Subject: Inspection robot for server halls

Hello,

We are a small firm that builds robots to order for data-centre operators, usually one or two per customer and about 50 a year. They now ask for a wheeled inspection robot with a touch screen and an arm. It patrols the aisles, films rack fronts with a normal and a thermal camera under its own lamp, and shows staff what it found.

The cameras must work anywhere from 0.7 to 1.9 m above the floor. The arm should reach 0.75 m from its shoulder and carry 4 kg besides its cameras and lamp. Customers' tools fit a flange to ISO 9409-1-50-4-M6. The middle of the screen belongs 1.0 to 1.3 m up.

The robot passes doors 0.8 m wide, turns round in a 1.2 m aisle and travels no taller than 1.7 m, so that staff see over it. We want 0.8 m/s on a clear aisle. Floors are hard and dry, out of level by up to 1 in 50, with sills of 4 mm. Halls reach 35 °C. Keep it under 120 kg for our van's tail lift.

Our chargers and spare packs are 48 V. Allow for an average draw of 250 W and 5 hours on a charge. One person should change the battery in five minutes.

Staff share the aisles, so it must stop on touch and have an emergency stop. The arm follows ISO 10218-1 and ISO/TS 15066.

We aim at €30,000 to build each robot and €20,000 for all tooling. We have lathes, mills, a press brake, welding and assembly benches. Suppliers nearby do castings, forgings, plastics of every kind, rubber, extrusions, sheet metal, springs, plating, paint and circuit boards.

Please send us a design.

Regards

# The design

**What decides the design**

Three cases govern. The arm stretched level with 4 kg loads the shoulder and the lift. The same arm with the cameras raised tries to tip the robot. A person in the aisle sets speeds and guards. At 50 robots a year, tooling must stay small.

**1. Getting cameras to 1.9 m without a 2 m robot**

The arm stands upright behind a tower, with its shoulder 412 mm above the floor. The cameras are then at 1.38 m and the top is at 1.49 m. A lift with 750 mm of stroke raises them to 2.13 m.

- A fixed shoulder would have to sit at 0.93 m to bring the cameras to 1.9 m. The upright arm would then top out at 2.0 m, so it would have to fold for every journey, and its weight would always ride half a metre higher.
- An arm 0.52 m longer would add 8 kg × 9.81 × 0.52 = 41 N m at the shoulder, which has only 10 to 15 to spare.

**2. A round base that turns on the spot**

Two driven wheels stand on the centre line, 450 mm apart, under a bumper 634 mm across. Car-type steering needs more than a 1.2 m aisle. Four driven roller wheels would double the motors.

- Each wheel hangs on a sprung swing arm with ±10 mm of travel, so it stays on the floor over sills. The coil gives 85 N × 150/90 = 142 N at the tyre, and the wheel's own weight brings this to about 180 N.
- Six castors carry the rest, so they resist the arm's moment. Four of them stand round the arm's side, 265 mm from the centre.

**3. Three chassis plates, one frame**

Steel plates of 6.35, 3.04 and 4.76 mm on turned posts keep weight low down. Above them, four 30 × 30 aluminium profiles 980 mm long carry most of the electronics and the lift's extruded backbone.

**4. A lift that holds the arm without its belt**

- Carriage, arm and load weigh about 28 kg, or 280 N. A 200 W servo on a 16 × 10 ball screw gives 2π × 0.64 × 0.9 / 0.010 = 360 N.
- The load turns the screw back with 280 × 0.010 / 2π = 0.45 N m. A 1 N m brake sits on the screw itself, so a broken belt does not release the arm.
- Two size 15 rails take the moment. About 140 N m over two pairs of blocks 68 mm apart gives 1 kN on each of the four, which are rated at 11.4 kN.

**5. Two joint sizes for six axes**

A bought arm of this reach would take too much of the €30,000. We build our own from two modules, each used three times. Each has a frameless motor, a 100:1 strain wave reducer, a brake and a hollow centre for cables.

- Shoulder: with the wrists stretched out too, 4 kg at 0.94 m is 37 N m, and pod, wrists, forearm and elbow add about 70. The motor gives 1.9 × 100 × 0.65 = 123 N m, rated at 120. The reducer allows a mean load of 140.
- The base turns about a vertical axis, and the elbow lifts less than half the shoulder's load. Both use the same module.
- Wrist 1: the load at 125 mm asks 4.9 N m, and pod and wrist joints about 4 more, against 10 rated. The other wrists need less.
- The upper arm tube, 82 mm outside and 76.2 inside, sees 204,000 / 13,765 = 15 MPa at the drive's peak torque.

These loads hold for a load centred at the flange. A longer tool must be lighter.

**6. People in the aisle**

- Two lidars look out through a slit round the base. With someone in the far zone, arm and lift slow down; in the near zone everything stops.
- The bumper floats on rubber mounts about 1 mm in front of five safety edges, which trip at 1.5 mm. A push of 2.5 mm anywhere stops the robot.
- A safety pad under the arm's seat guards fingers when the lift comes down.
- The emergency stop, on the tower's flank, opens two contactors in series and closes all brakes. Eight hold-to-run buttons release the brakes so that a trapped person can be freed.

**7. Power and cables**

A 48 V, 30 Ah pack holds 1,440 Wh, or 5.8 h at 250 W. It lies low and slides out at the front. Arm power and data run through a drag chain and the hollow joints. The pod's camera lead runs outside in a conduit, with a slack loop at the shoulder. A fan blows the tower's warm air out through vents in the head, since a dry hall needs no sealed case.

**How the pieces are made**

- Large covers: 3 mm ABS, vacuum formed and routed. Injection moulds for shells 900 mm tall would break the tooling budget. Forming asks for draft, hence the 3° flanks and shells split front and rear.
- Small covers, bosses, head and pod: nylon powder printing, with no tools, so ribs and seats are free.
- Plates and brackets: laser-cut, some bent once. The pod's plate is then bored and reamed for pilot, pin and dowels, which stay free of paint.
- Joint housings and forearm knee: investment cast A356, then machined. The crossing hollows would waste most of a solid block.
- Arm tube, hubs, shafts and posts: turned. Carriage, neck, seat and swing arms: milled 6061.
- Bought: motors, reducers, bearings, rails, ball screw, castors, drives, battery, safety parts, sensors and display.

**Order of assembly and service**

1. Weld the bumper band to the bottom plate; fit castors, swing arms and wheels.
2. Add posts, middle plate, lidars and boards, then beam, safety edges and bumper.
3. Screw down the skirt halves while the deck is open.
4. Bolt on the frame with its equipment, then the lift built on the bench.
5. Lower the lid over the frame; fit head, front shell and switches.
6. Join the arm on its seat, threading each bus lead, and bolt it to the carriage.
7. Slide in the rear shells from the sides, then fit pod, battery and door.

The rear shells carry no leads and come off with the arm in place. For a battery change, two screws free the door, the main, charging and docking sensor leads are unplugged, two thumb screws free the front stop, and the pack pulls out.

**Check against the brief**

- Camera height 0.7 to 1.9 m: met, 0.57 m with the arm level to 2.13 m with it upright. The pod holds the normal camera, the thermal camera and the lamp; their pictures of rack fronts are to be tested.
- Reach 0.75 m: met, 425 + 392 + 82 = 0.90 m to the flange face.
- Payload 4 kg: partly met, only while the load's centre lies within about 30 mm of the flange. Farther out, wrist 1 passes its rated 10 N m in its worst pose, so a longer tool must be lighter until the module of all three wrists gets a stronger motor and reducer in a larger housing, sized for the customers' longest tool. The shoulder, with only 10 to 15 N m to spare, must be worked out again for the added weight and length, and strengthened if it falls short.
- Tool flange: partly met, only for tools up to 70 mm across where they pass the cameras; wider ones strike the camera cases. The customers' widest tool must be asked for, and the cases set farther from the flange to clear it. The pod's plate covers the flange, so it repeats the 31.5 mm pilot, the pin hole and the screw holes, and a tool goes over it with screws 6 mm longer. Two dowels 46 mm apart hold the plate's pilot in line with the flange's, since a dowel in the pin hole would take the place of the tool's pin. A 3 mm floor in the flange closes the wrist behind the pilot.
- Screen 1.0 to 1.3 m: met, 1.11 m, leaning back 27°.
- Door 0.8 m: met, 0.634 m wide.
- Turning in 1.2 m: to be tested. The robot fits, but the pod overhangs the bumper at the rear and sweeps a circle of 1.02 m, so it must be turned in first and the robot kept near mid-aisle. The racks then stand 0.28 m from the bumper, inside the lidars' usual near zone of 0.35 m. So while the wheels run opposite ways and the arm is still with its pod turned in, the safety relay switches to a near zone of 0.15 m and holds the bumper's rim to 0.2 m/s. A pod left out sweeps 0.51 − 0.317 = 0.19 m past the bumper, beyond this zone, so the arm controller must still give the relay a safe signal that the pod is in. A round base gains no floor by turning on its centre; the deeper bumper will, and stands nearer the racks, so this zone must be set anew for it.
- Height 1.7 m: met, 1.49 m.
- Speed 0.8 m/s: met forward, 820°/s × π/180 × 0.07 m = 1 m/s with the far zone and the floor ahead clear. Otherwise it is held to 0.3 m/s, and 0.2 in reverse.
- Floor 1 in 50: not met with a safe margin. With lift up and 4 kg at full reach, a castor should lift at about 2.7°, against 1.1° of floor. This margin is too small beside people, and comes of the narrow base. Ballast must go low at the front, opposite the arm, its mass worked out and proved by tilting with the arm stretched to the rear and to either side; about 15 kg are left under the limit, less what the deeper bumper and stronger wrists add.
- Sills of 4 mm: to be tested. Creeping backward, the robot may stick on a square one, so the computer must still be given a map of every sill and a routine that turns the robot to cross it forward. The ballast will press on the front castors, which then meet the sill first, so the push that they need must be worked out against the driven wheels' grip, and the crossing tested with it aboard.
- Mass 120 kg: to be weighed; the estimate is 90 to 105 kg without ballast, deeper bumper and stronger wrists.
- 48 V, 250 W, 5 h: 5.8 h by calculation; to be tested. Whether the buyer's spare packs match this one's 176 × 360 × 71 mm and its plug, and the chargers its 10 A port, is still to be asked.
- Halls at 35 °C: to be tested, once the heat of the electronics and of the closed arm joints, which the fan doesn't reach, is worked out.
- Battery change in five minutes: to be tested.
- Emergency stop: fitted; its stopping distance from 1 m/s is not shown yet and must be measured.
- Touch stop and arm standards: touch stop not met, and both to be tested and assessed. Once tripped, the bumper gives only about 2 mm more, against 45 needed to stop from 0.3 m/s, so the lidars must do the main work, and their safety rating must still be shown. A deeper foam bumper must give more than those 45 at the front and, from 0.2 m/s, 23 at the rear, both measured again with the ballast aboard, which adds no grip to the driven wheels. It lengthens the base, and the charging dock must reach over it. The pod overhangs the rear bumper by about 0.15 m and would touch a standing person first, so it must be turned in over the base before the robot reverses, with its 240 mm lamp upright, as only 317 − 102 = 215 mm lie between tower and bumper. Pod and wrist take 38 + 172 = 210 of them, so this pose has to be worked out together with the deeper bumper and the moved camera cases.
- Cost: not costed, neither the €30,000 per robot nor the €20,000 for tooling; suppliers' prices must be gathered for both before release. Formed covers, printed small parts and the repeated joint modules serve it.

**Tipping, hard bumps, wrist strength and tool room still to cure**

The model that follows has no ballast, deeper bumper, stronger wrists, room for wider tools or safe signal of the turned-in pod yet. All of them must be made before its release.

design.py (build123d, millimetres) builds the pieces and their assembly, and ends with product, the parts list, where each made piece names the folder of its shop programs. Its other words: bodies: what moves as one, the first standing still; joins: how the copies of a body hold; joints: a tree, each at 0 in the pose drawn; stops: copies that meet at the end of a range; loops: pins that close a linkage; couples: gears, screws, belts and cables; rolls: how it runs on the floor; springs: their two ends; cables: drawn only; order: each copy with the way it comes from, and how far; show: about six seconds of the product at work; along: threaded on before the wire is fixed; bends: pressed aside as the other moves; yearly: how many are made in a year; spec: the ratings, loads, sizes and flows of such a product; drives: what moves each axis; tools: tool points with their payload. Part 1 of 6:

FILE: design.py
"""Server-room inspection robot: round differential chassis, tower with screen and camera head, lift, six-axis arm and sensor pod."""

import functools
import math
from types import SimpleNamespace

from build123d import *


UP = (Align.CENTER, Align.CENTER, Align.MIN)
DOWN = (Align.CENTER, Align.CENTER, Align.MAX)
CUT, KEEP = Mode.SUBTRACT, Mode.INTERSECT
PITCH = {2.5: 0.45, 3: 0.5, 4: 0.7, 5: 0.8, 6: 1, 8: 1.25, 10: 1.5, 12: 1}
CLEAR = {2.5: 2.9, 3: 3.4, 4: 4.5, 5: 5.5, 6: 6.6, 8: 9, 10: 10.5}
THREAD = {3: 5, 4: 11, 5: 12, 6: 14, 8: 18}  # depth of blind threads in aluminium
COUNTERBORE = {6: (11, 6.5), 8: (14, 9)}
PLATE = 4.76  # 3/16 inch plate, steel and aluminium
SHEET = 1.9  # bent brackets


def sin(degrees):
    return math.sin(math.radians(degrees))


def cos(degrees):
    return math.cos(math.radians(degrees))


def tan(degrees):
    return math.tan(math.radians(degrees))


def polar(r, angle):
    return (r * cos(angle), r * sin(angle))


def circle_of(d, count, start=0):
    return [polar(d / 2, start + k * 360 / count) for k in range(count)]


def pair(x, y):
    return [(-x, y), (x, y)]


def four(x, y, at=(0, 0)):
    return [(at[0] + i * x, at[1] + j * y) for j in (-1, 1) for i in (-1, 1)]


# ---------------------------------------------------------------- sizes: covers

WALL = 3  # formed covers, after drawing
SEAM = 0.5
BOND = 0.1  # glue line
BUMPER_R, BUMPER_IN, BUMPER_Z, BUMPER_TOP, BUMPER_DIP = 317, 308, 22, 77, 30  # it can give 4.8 before it meets the apron, and 5.7 before it meets the steel band
DIP_ANGLES = (21, 32)  # from the front: where the bumper's ramp starts and ends
SKIRT_R, SKIRT_Z, SKIRT_TOP, SKIRT_DRAFT, SKIRT_EDGE = 302, 80, 160, 2, 8
DECK_R, DECK_Z = 255, 177
DECK_OPENING = (290, 336, 20)  # clears the posts, so that each half of the skirt slides off sideways
PAD_Y, PAD_TOP, PAD_RISE = 248, 114, 1  # the skirt's side panels stand proud so that it leaves its tool
SKIRT_VENTS, SKIRT_VENT_D = [(274, 22 * k) for k in range(3)], 8
DOOR_W, DOOR_Z, DOOR_BACK = 192, 40, -262
DOOR_SCREWS = pair(86, -273)
CONTACT_Z, CONTACT_W, CONTACT_H, CONTACT_BAND, CONTACT_GAP, CONTACT_T = 89, 118, 60, 11, 4, 1.21
DOCK_RIM, DOCK_SUNK = 16, 1.5  # the sunk oval inside the contacts
SONAR_ANGLE, SONAR_Z, SONAR_HOLE = 25, 118, 22
LID_R, LID_Z, LID_TOP, LID_EDGE = 305, 192, 288, 6
LID_ROWS = [(LID_Z, 0), (204, 0.008), (216, 0.035), (228, 0.1), (240, 0.22), (251, 0.39), (260, 0.58), (268, 0.77), (275, 0.89), (281, 0.96)]  # z, share of the way from the rim to the tower
LID_OPENING = (350, 296, 30, (0, -56))  # wide, deep, corner, middle
LID_VENT, LID_VENT_HOLE, LID_VENT_R, LID_VENT_Z, LID_VENT_ANGLE, LID_VENT_LEAN = (28, 12, 2.5), 8, 301.4, 218, 16, 19.5
CREASE_SLOPE, LID_CREASE = 55, [(19, 300.5, 222), (23, 298.5, 222), (28, 298.5, 223), (32, 299, 226), (35, 299, 230), (38, 300, 235)]  # a crease sweeps forward from each vent: degrees ahead of the axle, radius, z
WELL_W, WELL_Y, WELL_Z, WELL_DRAFT = 120, 118, 270, 35  # the lid is sunk under the arm's seat and its safety pad
TRIM_BOND, TRIM_TOP, TOWER_TOP = 0.15, 311, 1211
TOWER_BACK, PARTING, SIDE_DRAFT, BACK_R = 102, -10, 3, 35
TOWER_HALF, TOWER_TAPER = 147, 0.052  # half width at the top, and its growth a millimetre downward
FLARE_TOP, FLARE = 400, 12
FRONT_ROWS = [(FLARE_TOP, -219), (800, -192), (856, -138), (TOWER_TOP, -119)]  # z and y of the front: lower face, ledge, upper face
LEDGE_R, FRONT_R = 30, 52
RECESS = dict(z=(866, 1084), half=(104, 98), floor=(66, 80), depth=12, run=18)
FLUTE_Y, FLUTE_Z, FLUTE_R, FLUTE_DRAFT = (-64, -20), (380, 1008), 30, 1  # the long flute in each flank runs out forward so that it leaves its tool
HATCH_W, HATCH_Z, HATCH_R, HATCH_SCREW_Z = 190, (834, 955), 24, 842
OVAL_W, OVAL_Z = 60, (374, 730)
BUTTON_X, BUTTON_Z, BUTTON_HOLE = 22, 820, 12
EYE_X, EYE_Z, EYE_HOLE, EYE_D = 50, 1054, 16, 20
EYE_DIP, EYE_RISE, EYE_REACH, EYE_SENSOR, EYE_LEAD = 41, 4, 14, (12, 10), (0, 1.5)  # the presence sensors look down between screen and ledge, 8 to 68 degrees below level
GROMMET_Z, GROMMET_D, GROMMET_HOLE = 1022, 62, 54
STOP_Y, STOP_Z, STOP_HOLE = -34, 1120, 22.3  # IEC 60947-5-1 panel hole
SLOT_W = 58  # lift slot between the rear shells
SCREEN_W, SCREEN_H, SCREEN_T, SCREEN_TILT, SCREEN_AT = 262, 154, 13, 27, (0, -206, 1114)
SCREEN_FOOT_Z, SCREEN_HOLES, SCREEN_BACKING = 1132, four(37.5, 20), (170, 80, 10)
SCREEN_SCREWS = [(x, SCREEN_FOOT_Z + z) for x, z in SCREEN_HOLES]
HEAD_Z, HEAD_TOP, HEAD_TRIM_TOP, DOME_TOP, DOME_WALL = 1220, 1261, 1271, 1327, 2
HEAD_W, HEAD_D, HEAD_Y, HEAD_R, HEAD_TAPER = 290, 218, -9, 48, 5
VENT_X, VENT_PITCH, VENTS, VENT_Z = 14, 7.4, 9, 1245
SPEAKER_Y = -100  # they lie on the head's floor, below the vents
DOME_Z, CAMERA_AT = HEAD_TRIM_TOP - 3, (0, 0)
HEAD_SCREWS, HEAD_TRIM_SCREWS, CAMERA_SCREWS = four(52, 50, (0, -35)), four(122, 55, (0, HEAD_Y)), pair(28, CAMERA_AT[1])
HEAD_TRIM_PLAY = 0.5  # round the trim's spigot, its screws and their heads, as the two prints shrink unalike

# ---------------------------------------------------------------- sizes: chassis

WHEEL_D, WHEEL_W, TRACK, AXLE_D, AXLE_FLAT = 140, 45, 450, 15, 6
AXLE_Z = WHEEL_D / 2
CASTOR_D, CASTOR_H, CASTOR_TRAIL, CASTOR_STEM = 50, 70, 16, (10, 20)
CASTORS = [polar(265, a) for a in (31, 74, 106, 149, 215, 325)]  # as far out as they can swivel; four stand round the arm's side
FLOOR_Z, FLOOR_R, FLOOR_FRONT_R, FLOOR_T = CASTOR_H, 300, 295, 6.35  # bottom plate
FLOOR_TOP = FLOOR_Z + FLOOR_T
MID_T, MID_TOP, FRAME_Z = 3.04, 154, 210  # middle plate; upper face of the top plate
MID_Z, TOP_Z = MID_TOP - MID_T, FRAME_Z - PLATE
POST_D, POST_STUD, POST_THREAD, TOMMY_Z = 19.05, 15, 16, 12
CORNER_POSTS, SIDE_POSTS = four(112, 135), pair(128, -4)
POSTS = CORNER_POSTS + SIDE_POSTS
SWING_X, SWING_T, SWING_ANGLE = 183, 27.8, 6.4
SWING_IN, SWING_OUT = SWING_X - SWING_T / 2, SWING_X + SWING_T / 2
BLOCK_W, BLOCK_L, BLOCK_H, BLOCK_PIN, BLOCK_SCREW = 28, 48, 27, 15, 16  # damper block
PIVOT_W, PIVOT_H, PIVOT_PIN, PIVOT_SUNK, PIVOT_SCREWS = 36, 47, 35, 20, four(10, BLOCK_SCREW)  # pivot block: the pin's shoulder lies in it and takes the bending
PIVOT, DAMPER_LOW, DAMPER_HIGH = (-90, FLOOR_Z - PIVOT_PIN), (60, 42), (60, MID_Z - BLOCK_PIN)  # y, z; the pivot lies low, so that braking and reversing unload the tyre little
PIVOT_X, DAMPER_X, HANGER_X = SWING_IN - 1.1 - PIVOT_W / 2, SWING_IN - 8, SWING_IN + BLOCK_W / 2
AXLE_TOP, CAP_W, CAP_T, CAP_SCREW_Y, STOP_PADS = AXLE_Z + AXLE_FLAT, 26, 9.53, 16, (-118, 93)
SWING_TOP = AXLE_TOP - 0.4  # the cap bears on the axle's flat alone
SWING_OUTLINE = [(-125, 52, 4), (-103, 23, 10), (-70, 23, 30), (50, 30, 30), (102, 30, 4), (102, 43, 2), (82, 43, 8), (72, 54, 8), (40, 54, 8), (26, SWING_TOP, 3), (-26, SWING_TOP, 3), (-46, 60.5, 8), (-125, 60.5, 2)]
SPRING_D, SPRING_WIRE, SPRING_Z, SPRING_FITTED, SPRING_FREE, SPRING_COILS = 28, 2.5, 61, 56, 85, 8  # 180 N at each tyre, its own weight included; the castors carry the rest, and so hold the outstretched arm
WHEEL_WELL = [(198, -78, 5), (253, -78, 8), (253, 80, 8), (117, 80, 5), (117, 22, 5), (139, 10, 5), (139, -14, 5), (165, -14, 5), (165, -50, 5), (198, -50, 5)]
BATTERY, BATTERY_AT, BATTERY_PLUG, BATTERY_PAD = (176, 360, 71), (0, -80), ((-82, -48), 16, (27, 51)), (80, 20)
ANGLE_L, ANGLE_LEG, ANGLE_SCREWS, SIDE_ANGLE_Y, BATTERY_PLAY = 120, 24, pair(32, 15), -60, 1
BATTERY_ANGLES = [Pos(0, y) * Pos(*polar(reach / 2 + BATTERY_PLAY, way)) * Rot(0, 0, way - 90) for y, reach, ways in ((SIDE_ANGLE_Y, BATTERY[0], (0, 180)), (BATTERY_AT[1], BATTERY[1], (90, 270))) for way in ways]
MOUNT_R, MOUNT_H, MOUNT_ANGLES, LUG_T = 280, 30, (52, 128, 229, 311), 5
BAND_T, BAND_Z, BAND_SWEEP = 2.28, (44, 74), 288  # backs the safety edges at the sides and the rear
BEAM_W, BEAM_T, BEAM_BACK, BEAM_POSTS = 312, 12.7, -190, [*pair(138, -206), *pair(102, -232)]  # backs the front edge, below the battery's way
BEAM_TOP, BEAM_PADS = BUMPER_Z + BEAM_T, pair(132, -262)  # two rubber pads keep the beam off a ramp
EDGE_R, EDGE, EDGE_SWEEP = FLOOR_R + BAND_T, 10, 66  # five safety edges ring the chassis, 1 behind the bumper
EDGE_Z, FRONT_EDGE_Z = BAND_Z[0] + EDGE / 2, BUMPER_Z + BEAM_T / 2
EDGES = [Rot(0, 0, 270 + 72 * k) * Pos(0, 0, EDGE_Z if k else FRONT_EDGE_Z) for k in range(5)]
EDGE_LEAD_ANGLES, EDGE_LEAD_HOLE, LEAD_WAY_D = (13.5, 85.5, 94.5, 166.5), 5, 14
LEAD_WAYS = [(160, -232), *(polar(280, a) for a in EDGE_LEAD_ANGLES)]
RIM_RIGHT = [(128, -247), (217, -189), (274, 0), (224, 180), (108, 267), (0, 288)]  # drop sensors from front to rear; they lead every castor by 53 or more going forward, and by 28 in reverse
RIM_SENSORS = RIM_RIGHT + [(-x, y) for x, y in RIM_RIGHT if x]
APRON_W, APRON_Z, APRON_SCREWS = 350, BEAM_TOP + SEAM, pair(106, -265)
LIDAR_Y, LIDAR_D, LIDAR_HOLE, LIDAR_SCREWS = 205, 70, 74, pair(24, 0)
LIDARS = [(0, -LIDAR_Y), (0, LIDAR_Y)]  # together they see all round through the slit; the rear one watches the floor under the arm
SMOKE_AT = (158, 133)
SMOKE_VENTS = [(SMOKE_AT[0] + x, SMOKE_AT[1] + y) for x, y in circle_of(24, 6)]
DECK_SCREWS, LID_SCREWS = [*pair(84, -218), *pair(192, 135), *pair(55, 228)], four(184, 95, (0, -55))
RISER, RISER_D = (0, -135), 50  # the harness climbs into the tower behind the lidar
REAR_WAY, SIDE_WAYS, WAY_D = (0, 143), pair(103, -72), 40  # wide enough for the plugs
MID_WINDOW, TOP_WINDOW = (130, 200, 20, (0, -35)), (130, 80, 20, (0, 80))
BOARD, BOARD_R, BOARD_T, BOARD_LIFT = (110, 70), 3, 1.6, 5
BOARD_HOLES = four(BOARD[0] / 2 - 5, BOARD[1] / 2 - 5)
POWER_AT, CONTROL_AT = pair(172, -68)  # at the deck's edge, behind the skirt's halves
WHEEL_DRIVER_AT, CONTACTORS, FUSES_AT, PRECHARGE_AT = (0, 210), [(-120, -188), (-45, -188)], (70, -190), (-68, -135)
ON_TOP_PLATE = [*(("Contactor", at) for at in CONTACTORS), ("Fuse block", FUSES_AT), ("Precharge relay", PRECHARGE_AT)]
BOXES = {  # bought units in cases with two ears: wide, high, deep
    "Wheel driver": (120, 66, 30), "Lift driver": (100, 76, 30), "Computer": (160, 130, 55), "Arm controller": (160, 100, 50),
    "Safety relay": (45, 80, 60), "Router": (100, 60, 26), "Contactor": (46, 46, 52), "Fuse block": (96, 50, 32), "Precharge relay": (36, 30, 20), "Smoke sensor": (36, 36, 18),
}
EAR, EAR_SCREW = 7, dict.fromkeys(BOXES, 4) | {"Smoke sensor": 3}

# ---------------------------------------------------------------- sizes: frame and lift

PROFILE, PROFILE_L, PROFILE_LIP = 30, 980, 2.2  # 30 x 30 profile, slot 8
POST_X, FRONT_POST_Y, REAR_POST_Y = 85, -78, -1
UPRIGHTS = [*pair(POST_X, FRONT_POST_Y), *pair(POST_X, REAR_POST_Y)]
CROWN_Z = FRAME_Z + PROFILE_L
FAN_AT, FAN_D, FAN_SCREWS, CROWN_WAY = (0, -55), 56, [(-25, -25), (25, 25)], (0, 0)
GUSSET_H, GUSSET_FOOT, GUSSET_ROWS = 210, 45, (40, 190)
GUSSET_Y, GUSSET_W = (FRONT_POST_Y + REAR_POST_Y) / 2, REAR_POST_Y - FRONT_POST_Y + PROFILE
GUSSET_SCREWS = [p for z in GUSSET_ROWS for p in pair((REAR_POST_Y - FRONT_POST_Y) / 2, z)]
GUSSET_FEET = pair(SIDE_POSTS[1][1] - GUSSET_Y, SIDE_POSTS[1][0] - POST_X - PROFILE / 2)
PANEL_Y, PANEL_Z, PANEL_SCREWS = FRONT_POST_Y - PROFILE / 2, (300, 950), four(POST_X, 305, (0, 625))
ON_PANEL = {"Computer": (0, 410), "Arm controller": (0, 570), "Safety relay": (62, 705), "Router": (0, 805)}  # x, z
LIFT_DRIVER_AT, BODY_POWER_AT = (0, 590), (-35, 705)
SWITCH_X, BREAKER_Z, BREAKER_HOLE, BREAKER_SCREWS = -104, 905, 20, pair(21, 0)  # breaker and release buttons stand on the frame, behind a window in the left rear shell
RELEASES = [(SWITCH_X, 950 + 20 * k) for k in range(8)]  # one button frees the wheels' brakes, one the lift's, and one each joint's
SWITCH_PLATE, SWITCH_WINDOW = (47, 242, 4, (SWITCH_X + 3.5, 990)), (28, 228, 8, (SWITCH_X, 990))
SWITCH_LIFT, SWITCH_POSTS = 75, [(-POST_X, z) for z in (885, 990, 1095)]
PANEL_WAY, PANEL_WAYS = (120, 24), [(0, 322), (0, 497), (0, 645), (0, 757), (0, 860)]
BEARER_Y, BEARER_Z, BOSS = REAR_POST_Y - PROFILE / 2, (520, 1086), (22, 24, 40)
STOP_PAD_W, STOP_PAD_T, STOP_NUT_ROOM = 42, 2.5, 33
SPINE_Y, SPINE_Z, SPINE_HALF, SPINE_WEB, SPINE_LEG = REAR_POST_Y + PROFILE / 2, (262, 1187), 100, 5, 22
SPINE_FACE = SPINE_Y + SPINE_WEB
SPINE_SCREWS = [p for z in (300, 590, 860, 1130) for p in pair(POST_X, z)]
RAIL_X, RAIL_Y, RAIL_Z, RAIL_L, RAIL_H, RAIL_SEAT = 55, 46, 262, 894, 28, 7  # size 15 rails
RAIL_HOLES = [27 + 60 * k for k in range(15)]
GUIDE_HOLES = four(13, 13)
STROKE, LEAD, SCREW_Y = 750, 10, 48
CARRIAGE_Y, CARRIAGE_T, CARRIAGE_HALF, CARRIAGE_Z = RAIL_Y + RAIL_H, 12, 73, (266, 396)
CARRIAGE_BACK, GUIDES = CARRIAGE_Y + CARRIAGE_T, four(RAIL_X, 34, (0, sum(CARRIAGE_Z) / 2))
END_HALF, END_BACK, FOOT_Z, CAP_Z, END_SCREW_X, BUFFER_AT, BUFFER_H = 37, 70.5, (267, 291), (1135, 1153), 29, pair(30, 58), 25
SUPPORT_D, SUPPORT_SCREWS = 36, circle_of(44, 4, 45)  # FK12 support unit
FLOAT_BEARING, LIFT_BRAKE, BRAKE_SCREWS = (10, 26, 8), (56, 29), circle_of(48, 3, 30)  # a 6000 bearing, and over it a brake on the screw itself
SCREW_Z, FLOAT_Z, BRAKE_KEY_Z, COLLAR_L = FOOT_Z[1] + 10, CAP_Z[0] + 5, CAP_Z[1] + 8, 8  # the collar brings the lock nut out below the foot block
JOURNAL_FIT, SEAT_FIT, FLOAT_FIT = 0.006, -0.01, 0.015  # bearing journals k5, fixed seats M6, floating seats G6
NUT_Z, NUT_D, NUT_FRONT, NUT_SCREWS = (318, 358), 28, 24, circle_of(38, 4, 45)
NUT_PLAY = 0.5  # the nut finds the screw's axis, and is tightened with the carriage at the bottom
NUT_BLOCK_SCREWS = four(31, 10, (0, sum(NUT_Z) / 2))
GUARD_W, GUARD_T, GUARD_SCREWS = 36, 1.21, [pair(14, z[0] + 5) for z in (FOOT_Z, CAP_Z)]
LIMITS = [(22, NUT_Z[0] + 14), (22, NUT_Z[1] + STROKE - 14)]
PULLEY_TEETH, BELT_PITCH, BELT_L, PULLEY_Z, PULLEY_L = 24, 5, 300, 229, 28
KEY_Z, KEYS = 245, {8: (2, 8), 10: (3, 16), 14: (5, 20)}  # DIN 6885: a shaft's key, wide and long
PULLEY_PD, BELT_C = PULLEY_TEETH * BELT_PITCH / math.pi, (BELT_L - PULLEY_TEETH * BELT_PITCH) / 2
MOTOR_Y, MOTOR_Z, MOTOR_SCREWS, MOTOR_PILOT = SCREW_Y - BELT_C, 261, circle_of(70, 4, 45), 50  # 60 mm servo flange
MOTOR_BRACKET = (84, 96, 36)  # wide, foot, leg
BELT_GUARD_W, BELT_GUARD_L, BELT_GUARD_Y, BELT_GUARD_SCREWS = 66, 81, -8, pair(36, 8)  # two like halves, which slide off lengthwise
BELT_GUARD_Z = (PULLEY_Z - 5, MOTOR_Z - MID_T)
CHAIN_X, CHAIN_W, CHAIN_H, CHAIN_R, CHAIN_FIXED_Z, CHAIN_MOVING_Z = 122, 27, 15, 38, 790, 365  # its links pass between the gusset's screws and the rear shell's middle standoff
CHAIN_MOVING_Y, CHAIN_LOW_Z = 77.5, 308
CLIP_RISE, CLIP_SCREW, CLIP_END, CLIP_W, CLIP_T, CLIP_LINER = 5.3, 11.5, 17.5, 12, 0.8, 1.5  # P-clip for a 6 mm cable
MAIN_CLIP, MAIN_CLIPS_Z = 0.5, (470, 650, 830)  # the clips of the breaker's 7 mm leads are that much larger in radius
FLOOR_CLIP = (127, 98)
FLOOR_CLIP_SCREWS = pair(FLOOR_CLIP[0] + CLIP_SCREW, FLOOR_CLIP[1])
REAR_SCREWS, REAR_MID_X = [(POST_X, 321), (POST_X, 1180)], 142
NECK_W, NECK_BACK, NECK_TOP, NECK_SUNK = 50, 122, 352, 22
NECK_SCREWS, SEAT_SCREWS, SEAT_PINS = pair(15, 340), [(0, 96), (0, 113)], pair(16, 311)
SEAT_PIN_HOLE, SEAT_PIN_DEPTH, SEAT_PIN_SLOT = 6.02, 8, 8  # one dowel places the seat by a hole, the other clocks it by a slot
NECK_CLIP, CARRIAGE_ARCH = (-15, 115), (68, 297)  # the arch leaves a finger in the slot the same room as the seat does
SEAT_T, SEAT_D, SEAT_GROOVE, SEAT_PAD = 24, 156, 14, 12
TIE_AT, TIE_W, TIE_T, TIED_Y = (RAIL_X, 388), 3.6, 1.2, CARRIAGE_BACK + 4
TIED_Z = (393.5, 400, 406.5)  # the leads of safety pad, arm and pod, tied to the carriage; at the top of the stroke they stay 13 under the rear shell's standoff

# ---------------------------------------------------------------- sizes: arm and pod

ARM_Y, SHOULDER_Z = 200, 412
BASE_RISE, SHOULDER_X, UPPER_ARM, FOREARM, WRIST_X, WRIST, TOOL = 89.2, 135.85, 425, 392.25, 109.15, 94.65, 82.3
ELBOW_LEAN, WRIST_TURN = 10, 7
SEAT_TOP = SHOULDER_Z - BASE_RISE
BASE_D, BASE_T, BASE_SCREWS = 149, 10, circle_of(132, 4, 45)
RIM_SLANT, CAP_SLANT, CAP_WALL, SEAL_GAP, SEAL_SQUEEZE, SLIP, WASHER_H = 22, 7, 2.5, 2, 0.4, 0.04, 1
SHIELD_ANGLE, STANDOFF_ANGLE, BRAKE_LEAD_ANGLE, SET_SCREW_ANGLE = 90, 60, 30, 135
PLUG_H, BRAKE_SOCKET_ANGLE, CIRCLIP_PLAY = 2.5, 50, 0.05
READING_GAP, RING_T, RING_HUB = 0.9, 2.5, 4.5  # output encoder
# A joint's z runs toward its output and its x along its branch
LARGE = SimpleNamespace(
    size="Large", r=58, wall=4, out=65, face=62, branch=SHOULDER_X - 65, branch_d=104, socket=92, spigot=12, radial=6.5, radial_l=12, window=34, rim=39, cap=63, m=4,
    gear_d=110, gear_pcd=102, seat=32, ring=18, ring_screw=25, web=20, pilot=90, pilot_h=4, out_d=86, out_pcd=77, out_bore=64, hub_grip=9, hub_screw=16, wave=(44, 56), recess=60, mouth=73,
    stator=85, gap=63, rotor=51, stack=(3, 21), winding=5.5, sleeve=93, neck=82, back=-6, bearing=(25, 37, 7), front=57, step=28, bore=19, seal=(30, 47, 7), steady=(15, 21, 4),
    shield=102, pcd=94, shield_screw=20, brake=(78, 13), standoffs=(20, 10), drive=104, tube=(17.462, 12.5), way=50, loop=22, core=3, phase=2,
    circlip=(38.2, 2.3, 1.5), plug=4.5, row=6.5, bolts=12, radials=6, tight=0.026, rated=120, peak=204, speed=120)  # 1.9 N m x 100 x 0.65 = 123, under the reducer's 140; the level arm with its load asks about 100
SMALL = SimpleNamespace(
    size="Small", r=38, wall=3, out=48, face=45.5, branch=WRIST - 48, branch_d=70, socket=60, spigot=8, radial=4.5, radial_l=10, window=24, rim=27, cap=52, m=3,
    gear_d=70, gear_pcd=64, seat=25, ring=11, ring_screw=16, web=10, pilot=56, pilot_h=3, out_d=50, out_pcd=44, out_bore=36, hub_grip=7, hub_screw=12, wave=(34, 41), recess=32, mouth=53,
    stator=50, gap=35, rotor=26, stack=(8, 16), winding=4, sleeve=56, neck=47.5, back=1, bearing=(15, 24, 5), front=42, step=17, bore=11, seal=(20, 28, 4), steady=(8, 12, 3.5),
    shield=65, pcd=57, shield_screw=16, brake=(48, 10), standoffs=(15, 15), drive=67, tube=(9.525, 6.22), way=31, loop=16, core=2, phase=1.4,
    circlip=(25.1, 1.75, 1), plug=3.2, row=5.5, bolts=8, radials=8, tight=0.022, rated=10, peak=28, speed=180)
for j in (LARGE, SMALL):
    j.case_screws = circle_of(j.gear_pcd, j.bolts, 180 / j.bolts)
    j.hub_screws = circle_of(j.out_pcd, j.bolts, 180 / j.bolts + 180 / j.radials)
    j.end = j.face - SEAL_GAP  # the housing's end
    j.rear = j.back - 1 - j.bearing[2]  # the rear bearing
    j.shield_z = j.rear - 2
    j.drive_z = j.shield_z - j.standoffs[0]
    j.boss_z = j.drive_z - BOARD_T - j.standoffs[1]
    j.socket_z = j.drive_z - BOARD_T - 3.4
    j.plug_z = j.socket_z - PLUG_H
    j.tail = j.drive_z + 1.5  # the rotor shaft's end
    j.tube_z = j.drive_z - BOARD_T - READING_GAP - RING_T - RING_HUB
    j.floor = j.front + j.bearing[2] + WASHER_H  # of the hub's bearing seat
    j.leads = (j.stator / 2 - 2.2 - j.phase / 2, j.brake[0] / 2 + 0.5 + j.phase)  # radii at which the phase leads leave the winding and pass the brake
    j.motor_socket, j.brake_socket = (j.leads[1] - 2, -6 - 6 * j.phase), polar(j.way - 12, BRAKE_SOCKET_ANGLE)
FOREARM_X = WRIST - WRIST_X
KNEE_FACE, KNEE_END, KNEE_BRANCH = SHOULDER_X + FOREARM_X - LARGE.out, 46, 68
UPPER_TUBE, UPPER_TUBE_L = (82, 76.2), UPPER_ARM - 2 * LARGE.branch
FORE_TUBE, TUBE_END, TUBE_PLUG = (76.2, 70), 6, 22
FORE_TUBE_L = FOREARM - KNEE_BRANCH - SMALL.branch - 2 * TUBE_END
STRAPS_Z, CONDUIT_D = (548, 575), 22
FLANGE_D, FLANGE_PILOT, FLANGE_SCREWS, FLANGE_PIN = 63, 31.5, circle_of(50, 4, 45), (0, 25)  # ISO 9409-1-50-4-M6
TOOL_SOCKET_ANGLE, TOOL_SOCKET_Z = 60, 15.5
POD_W, POD_T, POD_TOP, MAST_W, MAST_TOP = 50, 6.35, 103, 30, 172  # the pod's y points up, its z along the cameras
POD_PINS = pair(23, 0)  # dowels that hold the plate's pilot in line with the flange's, one in a hole and one in a slot; the pin hole is left to the tool
POD_WINDOW, MAST_SLOTS, POD_SCREWS = (40, 27, 3, (0, 80)), [(106, 131), (151, 166)], four(16, 7, (0, 50))
CASE_W, CASE_H, CASE_L, CASE_R, CASE_WALL, CASE_AT, CASE_SLOPE = 62, 92, 120, 10, 2.5, pair(56.5, 64), 18
FACE_T, LENS_HOLE, FACE_SCREWS, IMAGER_Z, IMAGER_SCREWS = 3, 34, [(0, -38), (0, 38)], 42, pair(10, 20)
LAMP, LAMP_Y, LAMP_SCREWS, MAST_HOLES = (240, 30, 20), 149, pair(9, 154), four(9, 3, (0, 111))
POD_SOCKET_D, LAMP_WAY, MODULE_Y, MODULE_Z, MODULE_SCREWS = 20, (16, 72, 45), 82, 17, pair(19, 0)
SOCKET_FLANGE, SOCKET_NOSE, SOCKET_TURN, SOCKET_SCREWS = 3, 8, 25, pair(16, 0)
SWIVEL_D, SWIVEL_NUT, SWIVEL_RISE, SWIVEL_REACH, SWIVEL_TURN = 25, 10, 24, 20, 165  # the conduit leaves sideways, and its elbow passes 9 clear of wrist 2's housing at any roll
SWIVEL_SWING, SWIVEL_LUG = 170, 10  # a lug ends its swing, so that the lead inside is not wound up


# ---------------------------------------------------------------- features


def facing(at, way, x=None):
    """A place at a point, with its z along way."""
    return Location(Plane(origin=at, z_dir=way, x_dir=x) if x else Plane(origin=at, z_dir=way))


def across_y(y):
    """The plane at y whose own x and y are the product's x and z; it looks toward the front."""
    return Plane.XZ.offset(-y)


def block(x, y, z, mode=Mode.ADD):
    with Locations(tuple(sum(span) / 2 for span in (x, y, z))):
        Box(*(abs(span[1] - span[0]) for span in (x, y, z)), mode=mode)


def rounds(d, z0, z1, at=((0, 0),), mode=Mode.ADD, plane=Plane.XY):
    with Locations(*(plane.location * Pos(x, y, min(z0, z1)) for x, y in at)):
        Cylinder(d / 2, abs(z1 - z0), align=UP, mode=mode)


def holes(d, z0, z1, at=((0, 0),), plane=Plane.XY):
    rounds(d, z0, z1, at, CUT, plane)


def drilled_depth(m, depth):
    return depth + 3 * PITCH[m]


def tapped(m, depth, mouths):
    """Blind threads; each mouth's z points out of the metal."""
    core = (m - PITCH[m]) / 2
    with Locations(*mouths):
        Cylinder(m / 2, depth, align=DOWN, mode=CUT)
        Cylinder(core, drilled_depth(m, depth), align=DOWN, mode=CUT)


def outline(points, plane=Plane.XY):
    """A sketch through corners (x, y) or (x, y, radius)."""
    with BuildSketch(plane, mode=Mode.PRIVATE) as sketch:
        with BuildLine():
            Polyline(*(p[:2] for p in points), close=True)
        make_face()
        for x, y, radius in (p for p in points if len(p) > 2):
            fillet(sketch.vertices().sort_by_distance((x, y, 0))[0], radius)
    return sketch.sketch


def rounded(w, h, r, at=(0, 0), plane=Plane.XY):
    with BuildSketch(plane, mode=Mode.PRIVATE) as sketch:
        with Locations(at):
            if 2 * r < min(w, h):
                RectangleRounded(w, h, r)
            else:
                SlotOverall(max(w, h), min(w, h), rotation=90 * (h > w))
    return sketch.sketch


def turned(profile, mode=Mode.ADD):
    """A revolve about z of corners (radius, z) or (radius, z, fillet)."""
    revolve(outline(profile, Plane.XZ), Axis.Z, mode=mode)


def bowed(profile, sweep, middle=0, mode=Mode.ADD):
    """Part of a revolve about z: sweep degrees long, with its middle in the given direction."""
    revolve(outline(profile, Plane.XZ.rotated((0, 0, middle - sweep / 2))), Axis.Z, sweep, mode=mode)


def raised(sketch, height, mode=Mode.ADD):
    extrude(sketch, height, dir=(0, 0, 1), mode=mode)


# ---------------------------------------------------------------- covers: outer bodies; inset gives the body that much smaller all round


def skirt_r(z):
    return SKIRT_R - (z - SKIRT_Z) * tan(SKIRT_DRAFT)


@functools.cache
def drum_body(inset=0, low=DOOR_Z - 15):
    top, deck = SKIRT_TOP - inset, DECK_Z - inset
    with BuildPart(mode=Mode.PRIVATE) as body:
        turned([(0, low), (skirt_r(low) - inset, low), (skirt_r(top) - inset, top, SKIRT_EDGE - inset), (DECK_R + 1 - inset, top, 3 + inset), (DECK_R - inset, deck, 7 - inset), (0, deck)])
    return body.part.rotate(Axis.Z, 90)


@functools.cache
def skirt_body(inset=0):
    with BuildPart(mode=Mode.PRIVATE) as body:
        extrude(rounded(2 * PAD_Y - 2 * inset, 200, 14 - inset, (0, PAD_TOP + 3 - 0.5 * inset - 100), Plane.YZ), BUMPER_R, both=True)
        turned([(0, 0), *((skirt_r(PAD_TOP) + PAD_RISE / 2 - inset - (z - PAD_TOP) / 3, z) for z in (0, SKIRT_TOP)), (0, SKIRT_TOP)], KEEP)  # the panels' upper edge slopes
        add(drum_body(inset - PAD_RISE), mode=KEEP)
        add(drum_body(inset))
    return body.part


def bumper_rim(r, z, dip):
    """A ring that sinks by dip across the front."""
    a, b = DIP_ANGLES
    spot = lambda angle, share: Vector(*polar(r, angle - 90), z - dip * share)
    ramp = lambda side: Edge.make_spline([spot(side * (a + (b - a) * k / 6), (1 + cos(30 * k)) / 2) for k in range(7)], [Vector(*polar(side, side * v)) for v in (a, b)], parameters=list(range(7)))
    return Wire([Edge.make_three_point_arc(spot(-a, 1), spot(0, 1), spot(a, 1)), ramp(1), Edge.make_three_point_arc(spot(b, 0), spot(180, 0), spot(-b, 0)), ramp(-1)])


@functools.cache
def bumper_body(inset=0):
    rows = [(BUMPER_R + 0.6, BUMPER_Z - 12, 0, 2), (BUMPER_R - 1, 52, 20, 8), (BUMPER_R - 3.5, 63, 25, 18), (BUMPER_IN - 2, BUMPER_TOP + 5, BUMPER_DIP + 2, 30), (BUMPER_IN - 22, BUMPER_TOP + 18, 0, 50)]  # radius, z, dip, lean
    return Solid.make_loft([bumper_rim(r - inset * cos(lean), z - inset * sin(lean), dip) for r, z, dip, lean in rows], ruled=True)


def flare(z):
    return FLARE * (max(FLARE_TOP - z, 0) / (FLARE_TOP - LID_TOP)) ** 3


def side_x(y, z):
    """The tower's flank, ahead of the parting and behind it."""
    return TOWER_HALF + TOWER_TAPER * (TOWER_TOP - z) + flare(z) - abs(PARTING - y) * tan(SIDE_DRAFT)


def front_y(z):
    (z0, y0), (z1, y1) = next((rows for rows in zip(FRONT_ROWS, FRONT_ROWS[1:]) if z <= rows[1][0]), FRONT_ROWS[-2:])
    return y0 + (y1 - y0) * (z - z0) / (z1 - z0) - 1.5 * flare(z)


def on_front(x, z, sunk=0):
    """A place on the tower's front, looking out of it."""
    return facing((x, front_y(z) + sunk, z), (0, -1, front_y(z + 0.5) - front_y(z - 0.5)), (1, 0, 0))


def on_flank(side, y, z):
    return facing((side * side_x(y, z), y, z), (side, -tan(SIDE_DRAFT), TOWER_TAPER))


def tower_section(z, front, inset):
    back = TOWER_BACK + flare(z) / 4 - inset
    half = [(side_x(front, z) - inset, front, FRONT_R - inset), (side_x(PARTING, z) - inset, PARTING), (side_x(back, z) - inset, back, BACK_R - inset)]
    return outline(half + [(-p[0], *p[1:]) for p in half[::-1]], Plane.XY.offset(z))


def ledge_blend(k, inset):
    """Rows (z, y) round the front's corner k: 1 is the ledge's nose, 2 its root."""
    (z0, y0), (z, y), (z1, y1) = FRONT_ROWS[k - 1:k + 2]
    a, b = math.degrees(math.atan2(y - y0, z - z0)), math.degrees(math.atan2(y1 - y, z1 - z))
    r = math.copysign(LEDGE_R, b - a)
    reach = r / cos((b - a) / 2)
    centre = (z - reach * sin((a + b) / 2), y + reach * cos((a + b) / 2))
    return [(centre[0] + (r - inset) * sin(t), centre[1] - (r - inset) * cos(t)) for t in (a + (b - a) * i / 3 for i in range(4))]


def flute_floor(side):
    return Plane(on_flank(side, FLUTE_Y[0], sum(FLUTE_Z) / 2).position, (side * tan(FLUTE_DRAFT), 1, 0), (side, -tan(FLUTE_DRAFT), TOWER_TAPER))


def flute(side, inset):
    """Floor and mouth of the flute in a flank."""
    wide, half = FLUTE_Y[1] - FLUTE_Y[0], (FLUTE_Z[1] - FLUTE_Z[0]) / 2
    section = lambda more, rise: outline([(-6, -half - more), (wide + more, -half - more, FLUTE_R + more), (wide + more, half + more, FLUTE_R + more), (-6, half + more)], flute_floor(side).offset(rise - inset))
    return [section(0.3 * inset, 0), section(0.3 * inset + 4.5, 3)]


@functools.cache
def tower_body(inset=0):
    row = lambda z: (z, front_y(z) + inset * math.hypot(1, front_y(z + 1) - front_y(z)))
    foot, nose, root = [row(z) for z in range(LID_TOP - 13, FLARE_TOP + 1, 25)], ledge_blend(1, inset), ledge_blend(2, inset)
    (z0, z1), deep = RECESS["z"], RECESS["depth"]
    with BuildPart(mode=Mode.PRIVATE) as body:
        for rows in (foot, [foot[-1], nose[0]], nose, [nose[-1], root[0]], root, [root[-1], row(TOWER_TOP + 12)]):
            loft([tower_section(z, y, inset) for z, y in rows], ruled=len(rows) == 2)
        mouth = [(RECESS["half"][0], z0), (RECESS["half"][1], z1)]
        floor = [(RECESS["floor"][0], z0 + RECESS["run"]), (RECESS["floor"][1], z1 - RECESS["run"])]
        beyond = [(m[0] + (m[0] - f[0]) / 6, m[1] + (m[1] - f[1]) / 6) for m, f in zip(mouth, floor)]
        grown = lambda corners: [(x + inset * k, z + inset * way * 0.3) for (x, z), k, way in zip(corners, (0.15, 0.3), (-1, 1))]
        frame = lambda corners, sunk: Face(Wire.make_polygon([(side * x, front_y(z1) - (z1 - z) * (front_y(z1) - front_y(z1 - 1)) + sunk + inset, z) for side in (1, -1) for x, z in grown(corners)[::side]]))
        loft([frame(beyond, -deep / 6), frame(floor, deep)], ruled=True, mode=CUT)
        for side in (-1, 1):
            loft(flute(side, inset), ruled=True, mode=CUT)
    return body.part


def lid_well(inset):
    """The hollow under the arm's seat, and its channel to the lift's slot."""
    rise, lean, sections = LID_TOP - WELL_Z, tan(WELL_DRAFT), []
    for up in (-inset, rise + 2):
        more = up * lean + inset / cos(WELL_DRAFT)
        channel, side = NECK_W / 2 + more, WELL_W / 2 + more
        half = [(channel, WELL_Y - 44), (channel, WELL_Y - more, 22 - more), (side, WELL_Y - more, 10 + more), (side, WELL_Y + 80)]
        sections.append(outline(half + [(-p[0], *p[1:]) for p in half[::-1]], Plane.XY.offset(WELL_Z + up)))
    with BuildPart(mode=Mode.PRIVATE) as well:
        loft(sections, ruled=True)
    return well.part


def lid_crease(side, inset):
    """A narrow sloping ledge under a drafted wall."""
    section = lambda r, z: [(r, z), (r + 10, z - 10 * tan(CREASE_SLOPE)), (r + 10, z + 20), (r - 20 * tan(SIDE_DRAFT), z + 20)]
    with BuildPart(mode=Mode.PRIVATE) as crease:
        loft([outline(section(r - inset, z - inset * tan(45 - CREASE_SLOPE / 2)), Plane.XZ.rotated((0, 0, side * (90 - a) - 90))) for a, r, z in LID_CREASE], ruled=True)
    return crease.part


@functools.cache
def lid_body(inset=0, count=56):
    """Blends the round rim into the tower's foot; it runs on 5 below the trim line."""
    foot = tower_section(LID_TOP, front_y(LID_TOP) - 2, -2).face().outer_wire()
    start = foot.param_at_point((0, TOWER_BACK + FLARE / 4 + 2, LID_TOP))
    inner = [foot.position_at((start + k / count) % 1) for k in range(count)]
    inner = inner if inner[1].X < 0 else inner[:1] + inner[:0:-1]
    outer = [Vector(p.X, p.Y + 35).normalized() * LID_R for p in inner]
    net = [[Vector(a.X + (b.X - a.X) * share, a.Y + (b.Y - a.Y) * share, z) for a, b in zip(outer, inner)] for z, share in LID_ROWS]
    normals = [[(row[(k + 1) % count] - row[k - 1]).cross(above[k] - below[k]).normalized() for k in range(count)] for below, row, above in zip(net[:1] + net, net, net[1:] + net[-1:])]
    sunk = lambda i, by: [p - n * by for p, n in zip(net[i], normals[i])]
    level = lambda i, by, rise: [p + Vector(0, 0, rise) - Vector(n.X, n.Y) * ((by + rise * n.Z) / (1 - n.Z ** 2)) for p, n in zip(net[i], normals[i])]
    skin = lambda rows, ruled=False: Solid.make_loft([Wire([Edge.make_spline(row, periodic=True, parameters=list(range(count + 1)))]) for row in rows], ruled)
    rows = [level(0, inset, -5), *(sunk(i, inset) for i in range(1, len(net) - 1)), level(-1, inset, -inset / 3)]
    centres = level(-1, LID_EDGE, LID_TOP - LID_EDGE - LID_ROWS[-1][0])
    edge = [[p + (n * (3 - k) + Vector(0, 0, k)).normalized() * (LID_EDGE - inset) for p, n in zip(centres, normals[-1])] for k in range(4)]
    return skin(rows).fuse(skin(rows[-1:] + edge, True), glue=True).cut(lid_well(inset), lid_crease(-1, inset), lid_crease(1, inset))


def head_section(z, inset=0):
    less = inset + (z - HEAD_Z) * tan(HEAD_TAPER)
    return rounded(HEAD_W - 2 * less, HEAD_D - 2 * less, HEAD_R - less, (0, HEAD_Y), Plane.XY.offset(z))


@functools.cache
def dome_body(inset=0):
    """Rises from the head trim's groove in a quarter ellipse."""
    low, run, rim = HEAD_TRIM_TOP - 14, 80, 6
    rise, sections = DOME_TOP - low, []
    for t in range(5, 86, 10):
        lean = math.degrees(math.atan2(run * sin(t), rise * cos(t)))
        less = rim + run * (1 - cos(t)) + inset * cos(lean)
        corner = (HEAD_R - rim) * (0.4 + 0.6 * cos(t)) - inset * cos(lean)
        sections.append(rounded(HEAD_W - 2 * less, HEAD_D - 2 * less, corner, (0, HEAD_Y), Plane.XY.offset(low + rise * sin(t) - inset * sin(lean))))
    with BuildPart(mode=Mode.PRIVATE) as body:
        loft(sections)
    return body.part


def between(z0, z1):
    block((-400, 400), (-400, 400), (z0, z1), KEEP)


# ---------------------------------------------------------------- covers


def sonar_place():
    return facing((*polar(skirt_r(SONAR_Z), SONAR_ANGLE - 90), SONAR_Z), (*polar(1, SONAR_ANGLE - 90), tan(SKIRT_DRAFT)))


def door_opening():
    return rounded(DOOR_W + 2 * SEAM, 70, 9, (0, DOOR_BACK + SEAM - 35))


@functools.cache
def skirt_half():
    with BuildPart(mode=Mode.PRIVATE) as half:
        add(skirt_body())
        block((SEAM / 2, 400), (-400, 400), (SKIRT_Z, LID_Z), KEEP)
        add(skirt_body(WALL), mode=CUT)
        raised(door_opening(), LID_Z, CUT)
        raised(rounded(*DECK_OPENING), LID_Z, CUT)
        holes(LIDAR_HOLE, SKIRT_TOP + 8, LID_Z, LIDARS)
        holes(CLEAR[3], SKIRT_TOP + 8, LID_Z, DECK_SCREWS)
        holes(SKIRT_VENT_D, SKIRT_TOP - WALL, LID_Z, SKIRT_VENTS)
    return half.part


def make_skirt_right():
    with BuildPart() as skirt:
        add(skirt_half())
        holes(CLEAR[4], SKIRT_TOP + 8, LID_Z, SMOKE_VENTS)
        holes(SONAR_HOLE, -10, 5, plane=Plane(sonar_place()))
    return skirt.part


def make_skirt_left():
    half = skirt_half()
    with BuildPart() as skirt:
        mirror(half, Plane.YZ)
    return skirt.part


def contact_oval(less=0):
    return rounded(CONTACT_W - 2 * less, CONTACT_H - 2 * less, CONTACT_H, (0, CONTACT_Z), across_y(-250))


CONTACT_R = SKIRT_R + 0.8
DOCK_EYES, CONTACT_WIRES = pair(13.5, CONTACT_Z), [(52, CONTACT_Z + up) for up in (7, -7)]


def make_battery_door():
    with BuildPart() as pad:
        extrude(contact_oval(-1), 60)
        rounds(2 * CONTACT_R, 0, LID_Z, mode=KEEP)
        holes(2 * CONTACT_R - 6, 0, LID_Z)
    with BuildPart() as hollow:
        extrude(contact_oval(DOCK_RIM), 60)
        holes(2 * (CONTACT_R - DOCK_SUNK), 0, LID_Z)
    with BuildPart() as door:
        add(drum_body())
        raised(rounded(DOOR_W, 200, 9 - SEAM, (0, DOOR_BACK - 100), Plane.XY.offset(DOOR_Z)), LID_Z, KEEP)
        add(drum_body(WALL), mode=CUT)
        add(pad.part)
        add(hollow.part, mode=CUT)
        block((-22, 22), (-300, -296), (CONTACT_Z - 8, CONTACT_Z + 8))  # seat of the docking sensor
        rounds(10, MID_TOP, SKIRT_TOP - 1, DOOR_SCREWS)
        holes(CLEAR[3], MID_TOP, LID_Z, DOOR_SCREWS)
        holes(5, 0, 60, DOCK_EYES + CONTACT_WIRES, across_y(-250))
    return door.part


def make_charging_contact():
    with BuildPart() as contact:
        extrude(contact_oval(), 60)
        extrude(contact_oval(CONTACT_BAND), 60, mode=CUT)
        rounds(2 * (CONTACT_R + CONTACT_T), CONTACT_Z + CONTACT_GAP / 2, LID_Z, mode=KEEP)
        holes(2 * CONTACT_R, 0, LID_Z)
    return contact.part


def make_apron():
    with BuildPart() as apron:
        add(drum_body())
        add(drum_body(WALL), mode=CUT)
        for x, y in APRON_SCREWS:
            block((x - 8, x + 8), (y - 30, y + 8), (FLOOR_Z - 4, FLOOR_Z))
        add(drum_body(), mode=KEEP)
        block((-APRON_W / 2, APRON_W / 2), (-400, -200), (APRON_Z, SKIRT_Z - SEAM), KEEP)
        block((-DOOR_W / 2 - SEAM, DOOR_W / 2 + SEAM), (-400, -200), (DOOR_Z - SEAM, LID_Z), CUT)
        holes(CLEAR[4], FLOOR_Z - 5, FLOOR_Z, APRON_SCREWS)
    return apron.part


def make_bumper():
    with BuildPart() as bumper:
        add(bumper_body())
        between(BUMPER_Z, LID_Z)
        add(bumper_body(WALL), mode=CUT)
        holes(2 * BUMPER_IN, 0, LID_Z)
    return bumper.part


def make_bumper_lug():
    top, inside = FLOOR_Z - MOUNT_H, lambda z: BUMPER_R - WALL - BOND + 0.6 - 1.6 * (z - 10) / 42
    with BuildPart() as lug:
        bowed([(MOUNT_R - 12, top), (MOUNT_R - 12, top - LUG_T), (BUMPER_IN, top - LUG_T, 6), (BUMPER_IN, BUMPER_Z + 1), (inside(BUMPER_Z + 1), BUMPER_Z + 1), (inside(top), top)], 6)
        holes(CLEAR[6], 0, top, [(MOUNT_R, 0)])
    return lug.part


LID_VENTS = [Rot(0, 0, a) * facing((LID_VENT_R, 0, LID_VENT_Z), (cos(LID_VENT_LEAN), 0, sin(LID_VENT_LEAN)), (0, 1, 0)) for a in (-LID_VENT_ANGLE, 180 + LID_VENT_ANGLE)]

def make_lid():
    with BuildPart() as lid:
        add(lid_body())
        between(LID_Z, TRIM_TOP)
        add(lid_body(WALL), mode=CUT)
        raised(rounded(*LID_OPENING, Plane.XY.offset(WELL_Z - 5)), TRIM_TOP - WELL_Z, CUT)
        holes(CLEAR[4], LID_TOP - 5, TRIM_TOP, LID_SCREWS)
        for at in LID_VENTS:
            holes(LID_VENT_HOLE, -6, 2, plane=Plane(at))
    return lid.part


def make_lid_vent():
    wide, high, proud = LID_VENT
    with BuildPart() as vent:
        raised(rounded(wide, high, high), proud)
        chamfer(vent.faces().sort_by(Axis.Z)[-1].edges(), 1.2)
        rounds(LID_VENT_HOLE - 2 * BOND, -WALL - 1, 0)
        raised(rounded(wide - 8, 3, 3, plane=Plane.XY.offset(1)), proud, CUT)
        holes(2.5, -WALL - 1, proud)
    return vent.part


def make_foot_trim():
    with BuildPart() as trim:
        add(tower_body())
        between(LID_TOP + TRIM_BOND, TRIM_TOP)
        add(tower_body(WALL), mode=CUT)
        block((-SLOT_W / 2, SLOT_W / 2), (0, 200), (0, 400), CUT)
    return trim.part


def hatch_outline(more=0):
    return rounded(HATCH_W + 2 * more, HATCH_Z[1] - HATCH_Z[0] + 2 * more, HATCH_R + more, (0, sum(HATCH_Z) / 2), across_y(-100))


def oval_outline():
    return rounded(OVAL_W, OVAL_Z[1] - OVAL_Z[0], OVAL_W, (0, sum(OVAL_Z) / 2), across_y(-100))


def front_holes():
    """Diameter and place of each round hole in the front shell, except the grommet's."""
    deep = RECESS["depth"]
    return [*((BUTTON_HOLE, on_front(x, z)) for x, z in pair(BUTTON_X, BUTTON_Z)), *((EYE_HOLE, on_front(x, z, deep)) for x, z in pair(EYE_X, EYE_Z)),
            *((CLEAR[4], on_front(x, z)) for x, z in SCREEN_SCREWS), (STOP_HOLE + 0.2, on_flank(-1, STOP_Y, STOP_Z))]


def make_front_shell():
    with BuildPart() as shell:
        add(tower_body())
        block((-400, 400), (-400, PARTING - SEAM / 2), (TRIM_TOP + SEAM, TOWER_TOP), KEEP)
        add(tower_body(WALL), mode=CUT)
        extrude(hatch_outline(), 150, mode=CUT)
        extrude(oval_outline(), 150, mode=CUT)
        holes(GROMMET_HOLE, 0, 60, [(0, GROMMET_Z)], across_y(-100))
        for d, at in front_holes():
            holes(d, -6, 2, plane=Plane(at))
    return shell.part


def rear_screws(side):
    return [(side * x, z) for x, z in (*REAR_SCREWS, (REAR_MID_X, BEARER_Z[0]))]


def make_rear_shell_right():
    with BuildPart() as shell:
        add(tower_body())
        block((SLOT_W / 2, 400), (PARTING + SEAM / 2, 400), (TRIM_TOP + SEAM, TOWER_TOP), KEEP)
        add(tower_body(WALL), mode=CUT)
        holes(CLEAR[4], -10, 10, rear_screws(1), across_y(TOWER_BACK))
    return shell.part


def make_rear_shell_left():
    right = make_rear_shell_right()
    with BuildPart() as shell:
        mirror(right, Plane.YZ)
        extrude(rounded(*SWITCH_WINDOW, across_y(TOWER_BACK)), 10, both=True, mode=CUT)
    return shell.part


def boss_x(z):
    return round(side_x(BEARER_Y, z) - WALL - BOSS[0] / 2 - 2, 1)


def shell_boss(z, flank):
    """Bonded inside the front shell; its origin is the mouth of its insert."""
    y, wall = BEARER_Y - PLATE, flank.offset(-WALL - BOND)
    with BuildPart() as boss:
        block((-BOSS[0] / 2 + 2, BOSS[0]), (-BOSS[1], 0), (-BOSS[2] / 2, BOSS[2] / 2))
        split(bisect_by=Plane(wall.origin - Vector(boss_x(z), y, z), z_dir=wall.z_dir), keep=Keep.BOTTOM)
        fillet(boss.edges().filter_by(Axis.Y).group_by(Axis.X)[0], 8)
        holes(5, 0, 10, plane=across_y(0))
    return boss.part


def make_upper_shell_boss():
    return shell_boss(BEARER_Z[1], Plane(on_flank(1, BEARER_Y, BEARER_Z[1])))


def make_shell_boss_right():
    return shell_boss(BEARER_Z[0], flute_floor(1))


def make_shell_boss_left():
    right = make_shell_boss_right()
    with BuildPart() as boss:
        mirror(right, Plane.YZ)
    return boss.part


def make_stop_boss():
    """Carries a blow on the stop button into the upper bearer."""
    z, y, stop = BEARER_Z[1], BEARER_Y - PLATE, Plane(on_flank(-1, STOP_Y, STOP_Z))
    across, half = (-boss_x(z) - BOSS[0], BOSS[0] / 2 - 2 - boss_x(z)), STOP_PAD_W / 2
    with BuildPart() as boss:
        block(across, (STOP_Y - half, y), (z - 50, STOP_Z))
        block(across, (STOP_Y - half, STOP_Y + half), (z + 16, STOP_Z + half))
        split(bisect_by=stop.offset(-WALL - BOND), keep=Keep.BOTTOM)
        holes(STOP_HOLE + 0.4, -30, 0, plane=stop)
        holes(STOP_NUT_ROOM, -30, -WALL - STOP_PAD_T, plane=stop)
        holes(5, 0, 10, [(-boss_x(z), z)], across_y(y))
    return boss.part


def make_hatch():
    with BuildPart() as hatch:
        extrude(hatch_outline(-SEAM), 150)
        add(tower_body(), mode=KEEP)
        add(tower_body(WALL), mode=CUT)
        holes(CLEAR[3], -6, 2, plane=Plane(on_front(0, HATCH_SCREW_Z)))
    return hatch.part


def make_hatch_frame():
    screw = Plane(on_front(0, HATCH_SCREW_Z))
    with BuildPart() as frame:
        extrude(hatch_outline(7), 150)
        add(tower_body(WALL + BOND), mode=KEEP)
        add(tower_body(2 * WALL + 1), mode=CUT)
        extrude(rounded(HATCH_W - 20, 84, HATCH_R - 10, (0, HATCH_Z[1] - 50), across_y(-100)), 150, mode=CUT)
        rounds(9, -WALL - 9, -WALL, plane=screw)
        holes(4, -WALL - 7, 0, plane=screw)
    return frame.part


def make_antenna_cover():
    long = OVAL_Z[1] - OVAL_Z[0]
    with BuildPart() as cover:
        raised(rounded(OVAL_W - 2 * SEAM, long - 2 * SEAM, OVAL_W), -WALL - BOND)
        raised(rounded(OVAL_W + 12, long + 12, OVAL_W, plane=Plane.XY.offset(-WALL - BOND)), -2)
    return cover.part


def make_grommet():
    with BuildPart() as grommet:
        turned([(0, 1.5), (GROMMET_D / 2 - 1, 1.5), (GROMMET_D / 2, 0.5), (GROMMET_D / 2, 0), (GROMMET_HOLE / 2 - SEAM, 0), (GROMMET_HOLE / 2 - SEAM, -6), (GROMMET_HOLE / 2 - 3, -6), (GROMMET_HOLE / 2 - 3, -0.5), (0, -0.5)])
        with BuildSketch():
            with Locations((0, 7)):
                Circle(17)
            with Locations((0, 30)):
                Rectangle(40, 40, mode=CUT)
        extrude(amount=5, both=True, mode=CUT)
    return grommet.part


EYE = Pos(0, EYE_RISE) * Rot(EYE_DIP, 0, 0) * Pos(0, 0, EYE_REACH)  # a presence sensor in its holder


def make_sensor_holder():
    with BuildPart() as holder:
        rounds(EYE_D, -2 * EYE_REACH, 0, plane=Plane(EYE))
        block((-EYE_D, EYE_D), (-EYE_D, EYE_D / 2), (0, EYE_D), KEEP)
        rounds(EYE_HOLE - 2 * BOND, -WALL, 0)
        holes(EYE_SENSOR[0] + BOND, -EYE_SENSOR[1] - SEAM, 0, plane=Plane(EYE))
        holes(6, -WALL, 6, [EYE_LEAD])
    return holder.part


SCREEN = Pos(SCREEN_AT) * Rot(90 - SCREEN_TILT, 0, 0)
DISPLAY = (SCREEN_W - 5, SCREEN_H - 5, 7)


def make_screen_housing():
    glass, wall = Plane(SCREEN), Plane(on_front(0, SCREEN_FOOT_Z))
    with BuildPart() as housing:
        extrude(rounded(SCREEN_W, SCREEN_H, 9, plane=glass), -SCREEN_T)
        chamfer(housing.faces().sort_by(Axis(glass.origin, glass.z_dir))[0].edges(), 5)
        loft([rounded(104, 70, 14, (0, -20), glass.offset(-SCREEN_T)), rounded(100, 64, 14, plane=wall)], ruled=True)
        with BuildPart(mode=CUT):
            mouth = rounded(98, 64, 11, (0, -20), glass.offset(-SCREEN_T))
            loft([mouth, rounded(94, 58, 11, plane=wall.offset(WALL))], ruled=True)
            extrude(mouth, SCREEN_T)
            for x, z in SCREEN_SCREWS:
                holes(11, 0, 11, plane=Plane(on_front(x, z)))
        extrude(rounded(SCREEN_W - 24, SCREEN_H - 24, 4, plane=glass), 2.5 - SCREEN_T, mode=CUT)
        extrude(rounded(DISPLAY[0] + 0.6, DISPLAY[1] + 0.6, 7, plane=glass), -DISPLAY[2], mode=CUT)
        holes(10, -SCREEN_T - 1, 0, [(14, -63)], glass)  # the display's lead
        for x, z in SCREEN_SCREWS:
            holes(5, 0, 9, plane=Plane(on_front(x, z)))
    return housing.part


def make_screen_backing():
    with BuildPart() as backing:
        raised(rounded(*SCREEN_BACKING), MID_T)
        holes(CLEAR[4], 0, MID_T, SCREEN_HOLES)
    return backing.part


SPEAKERS = pair(VENT_X + VENT_PITCH * (VENTS - 1) / 2, SPEAKER_Y)


def make_head():
    floor = HEAD_Z + WALL
    with BuildPart() as head:
        loft([head_section(HEAD_Z), head_section(HEAD_TOP)], ruled=True)
        fillet(head.edges().group_by(Axis.Z)[0], 3)
        loft([head_section(floor, WALL), head_section(HEAD_TOP + 1, WALL)], ruled=True, mode=CUT)
        raised(head_section(HEAD_Z, 9), -14)  # the neck drops into the shells
        raised(head_section(HEAD_Z, 9 + WALL), -14, CUT)
        rounds(14, CROWN_Z + PLATE, floor, HEAD_SCREWS)
        holes(9, CROWN_Z + PLATE + 5, floor, HEAD_SCREWS)
        holes(CLEAR[4], CROWN_Z, floor, HEAD_SCREWS)
        rounds(11, floor, HEAD_TOP, HEAD_TRIM_SCREWS)
        holes(5.5 + 2 * HEAD_TRIM_PLAY, HEAD_Z, HEAD_TOP - WALL, HEAD_TRIM_SCREWS)  # trim and dome are unscrewed from below
        holes(3 + 2 * HEAD_TRIM_PLAY, HEAD_Z, HEAD_TOP, HEAD_TRIM_SCREWS)
        rounds(FAN_D + 5, HEAD_Z - 9, floor, [FAN_AT])  # the fan blows through this duct and out of the vents
        holes(FAN_D, CROWN_Z, floor, [FAN_AT])
        holes(20, HEAD_Z, floor, [CROWN_WAY])
        for side in (-1, 1):
            for k in range(VENTS):
                for wall in (HEAD_Y - HEAD_D / 2, HEAD_Y + HEAD_D / 2):
                    extrude(rounded(2.6, 16, 2, (side * (VENT_X + k * VENT_PITCH), VENT_Z), across_y(wall)), 10, both=True, mode=CUT)
    return head.part
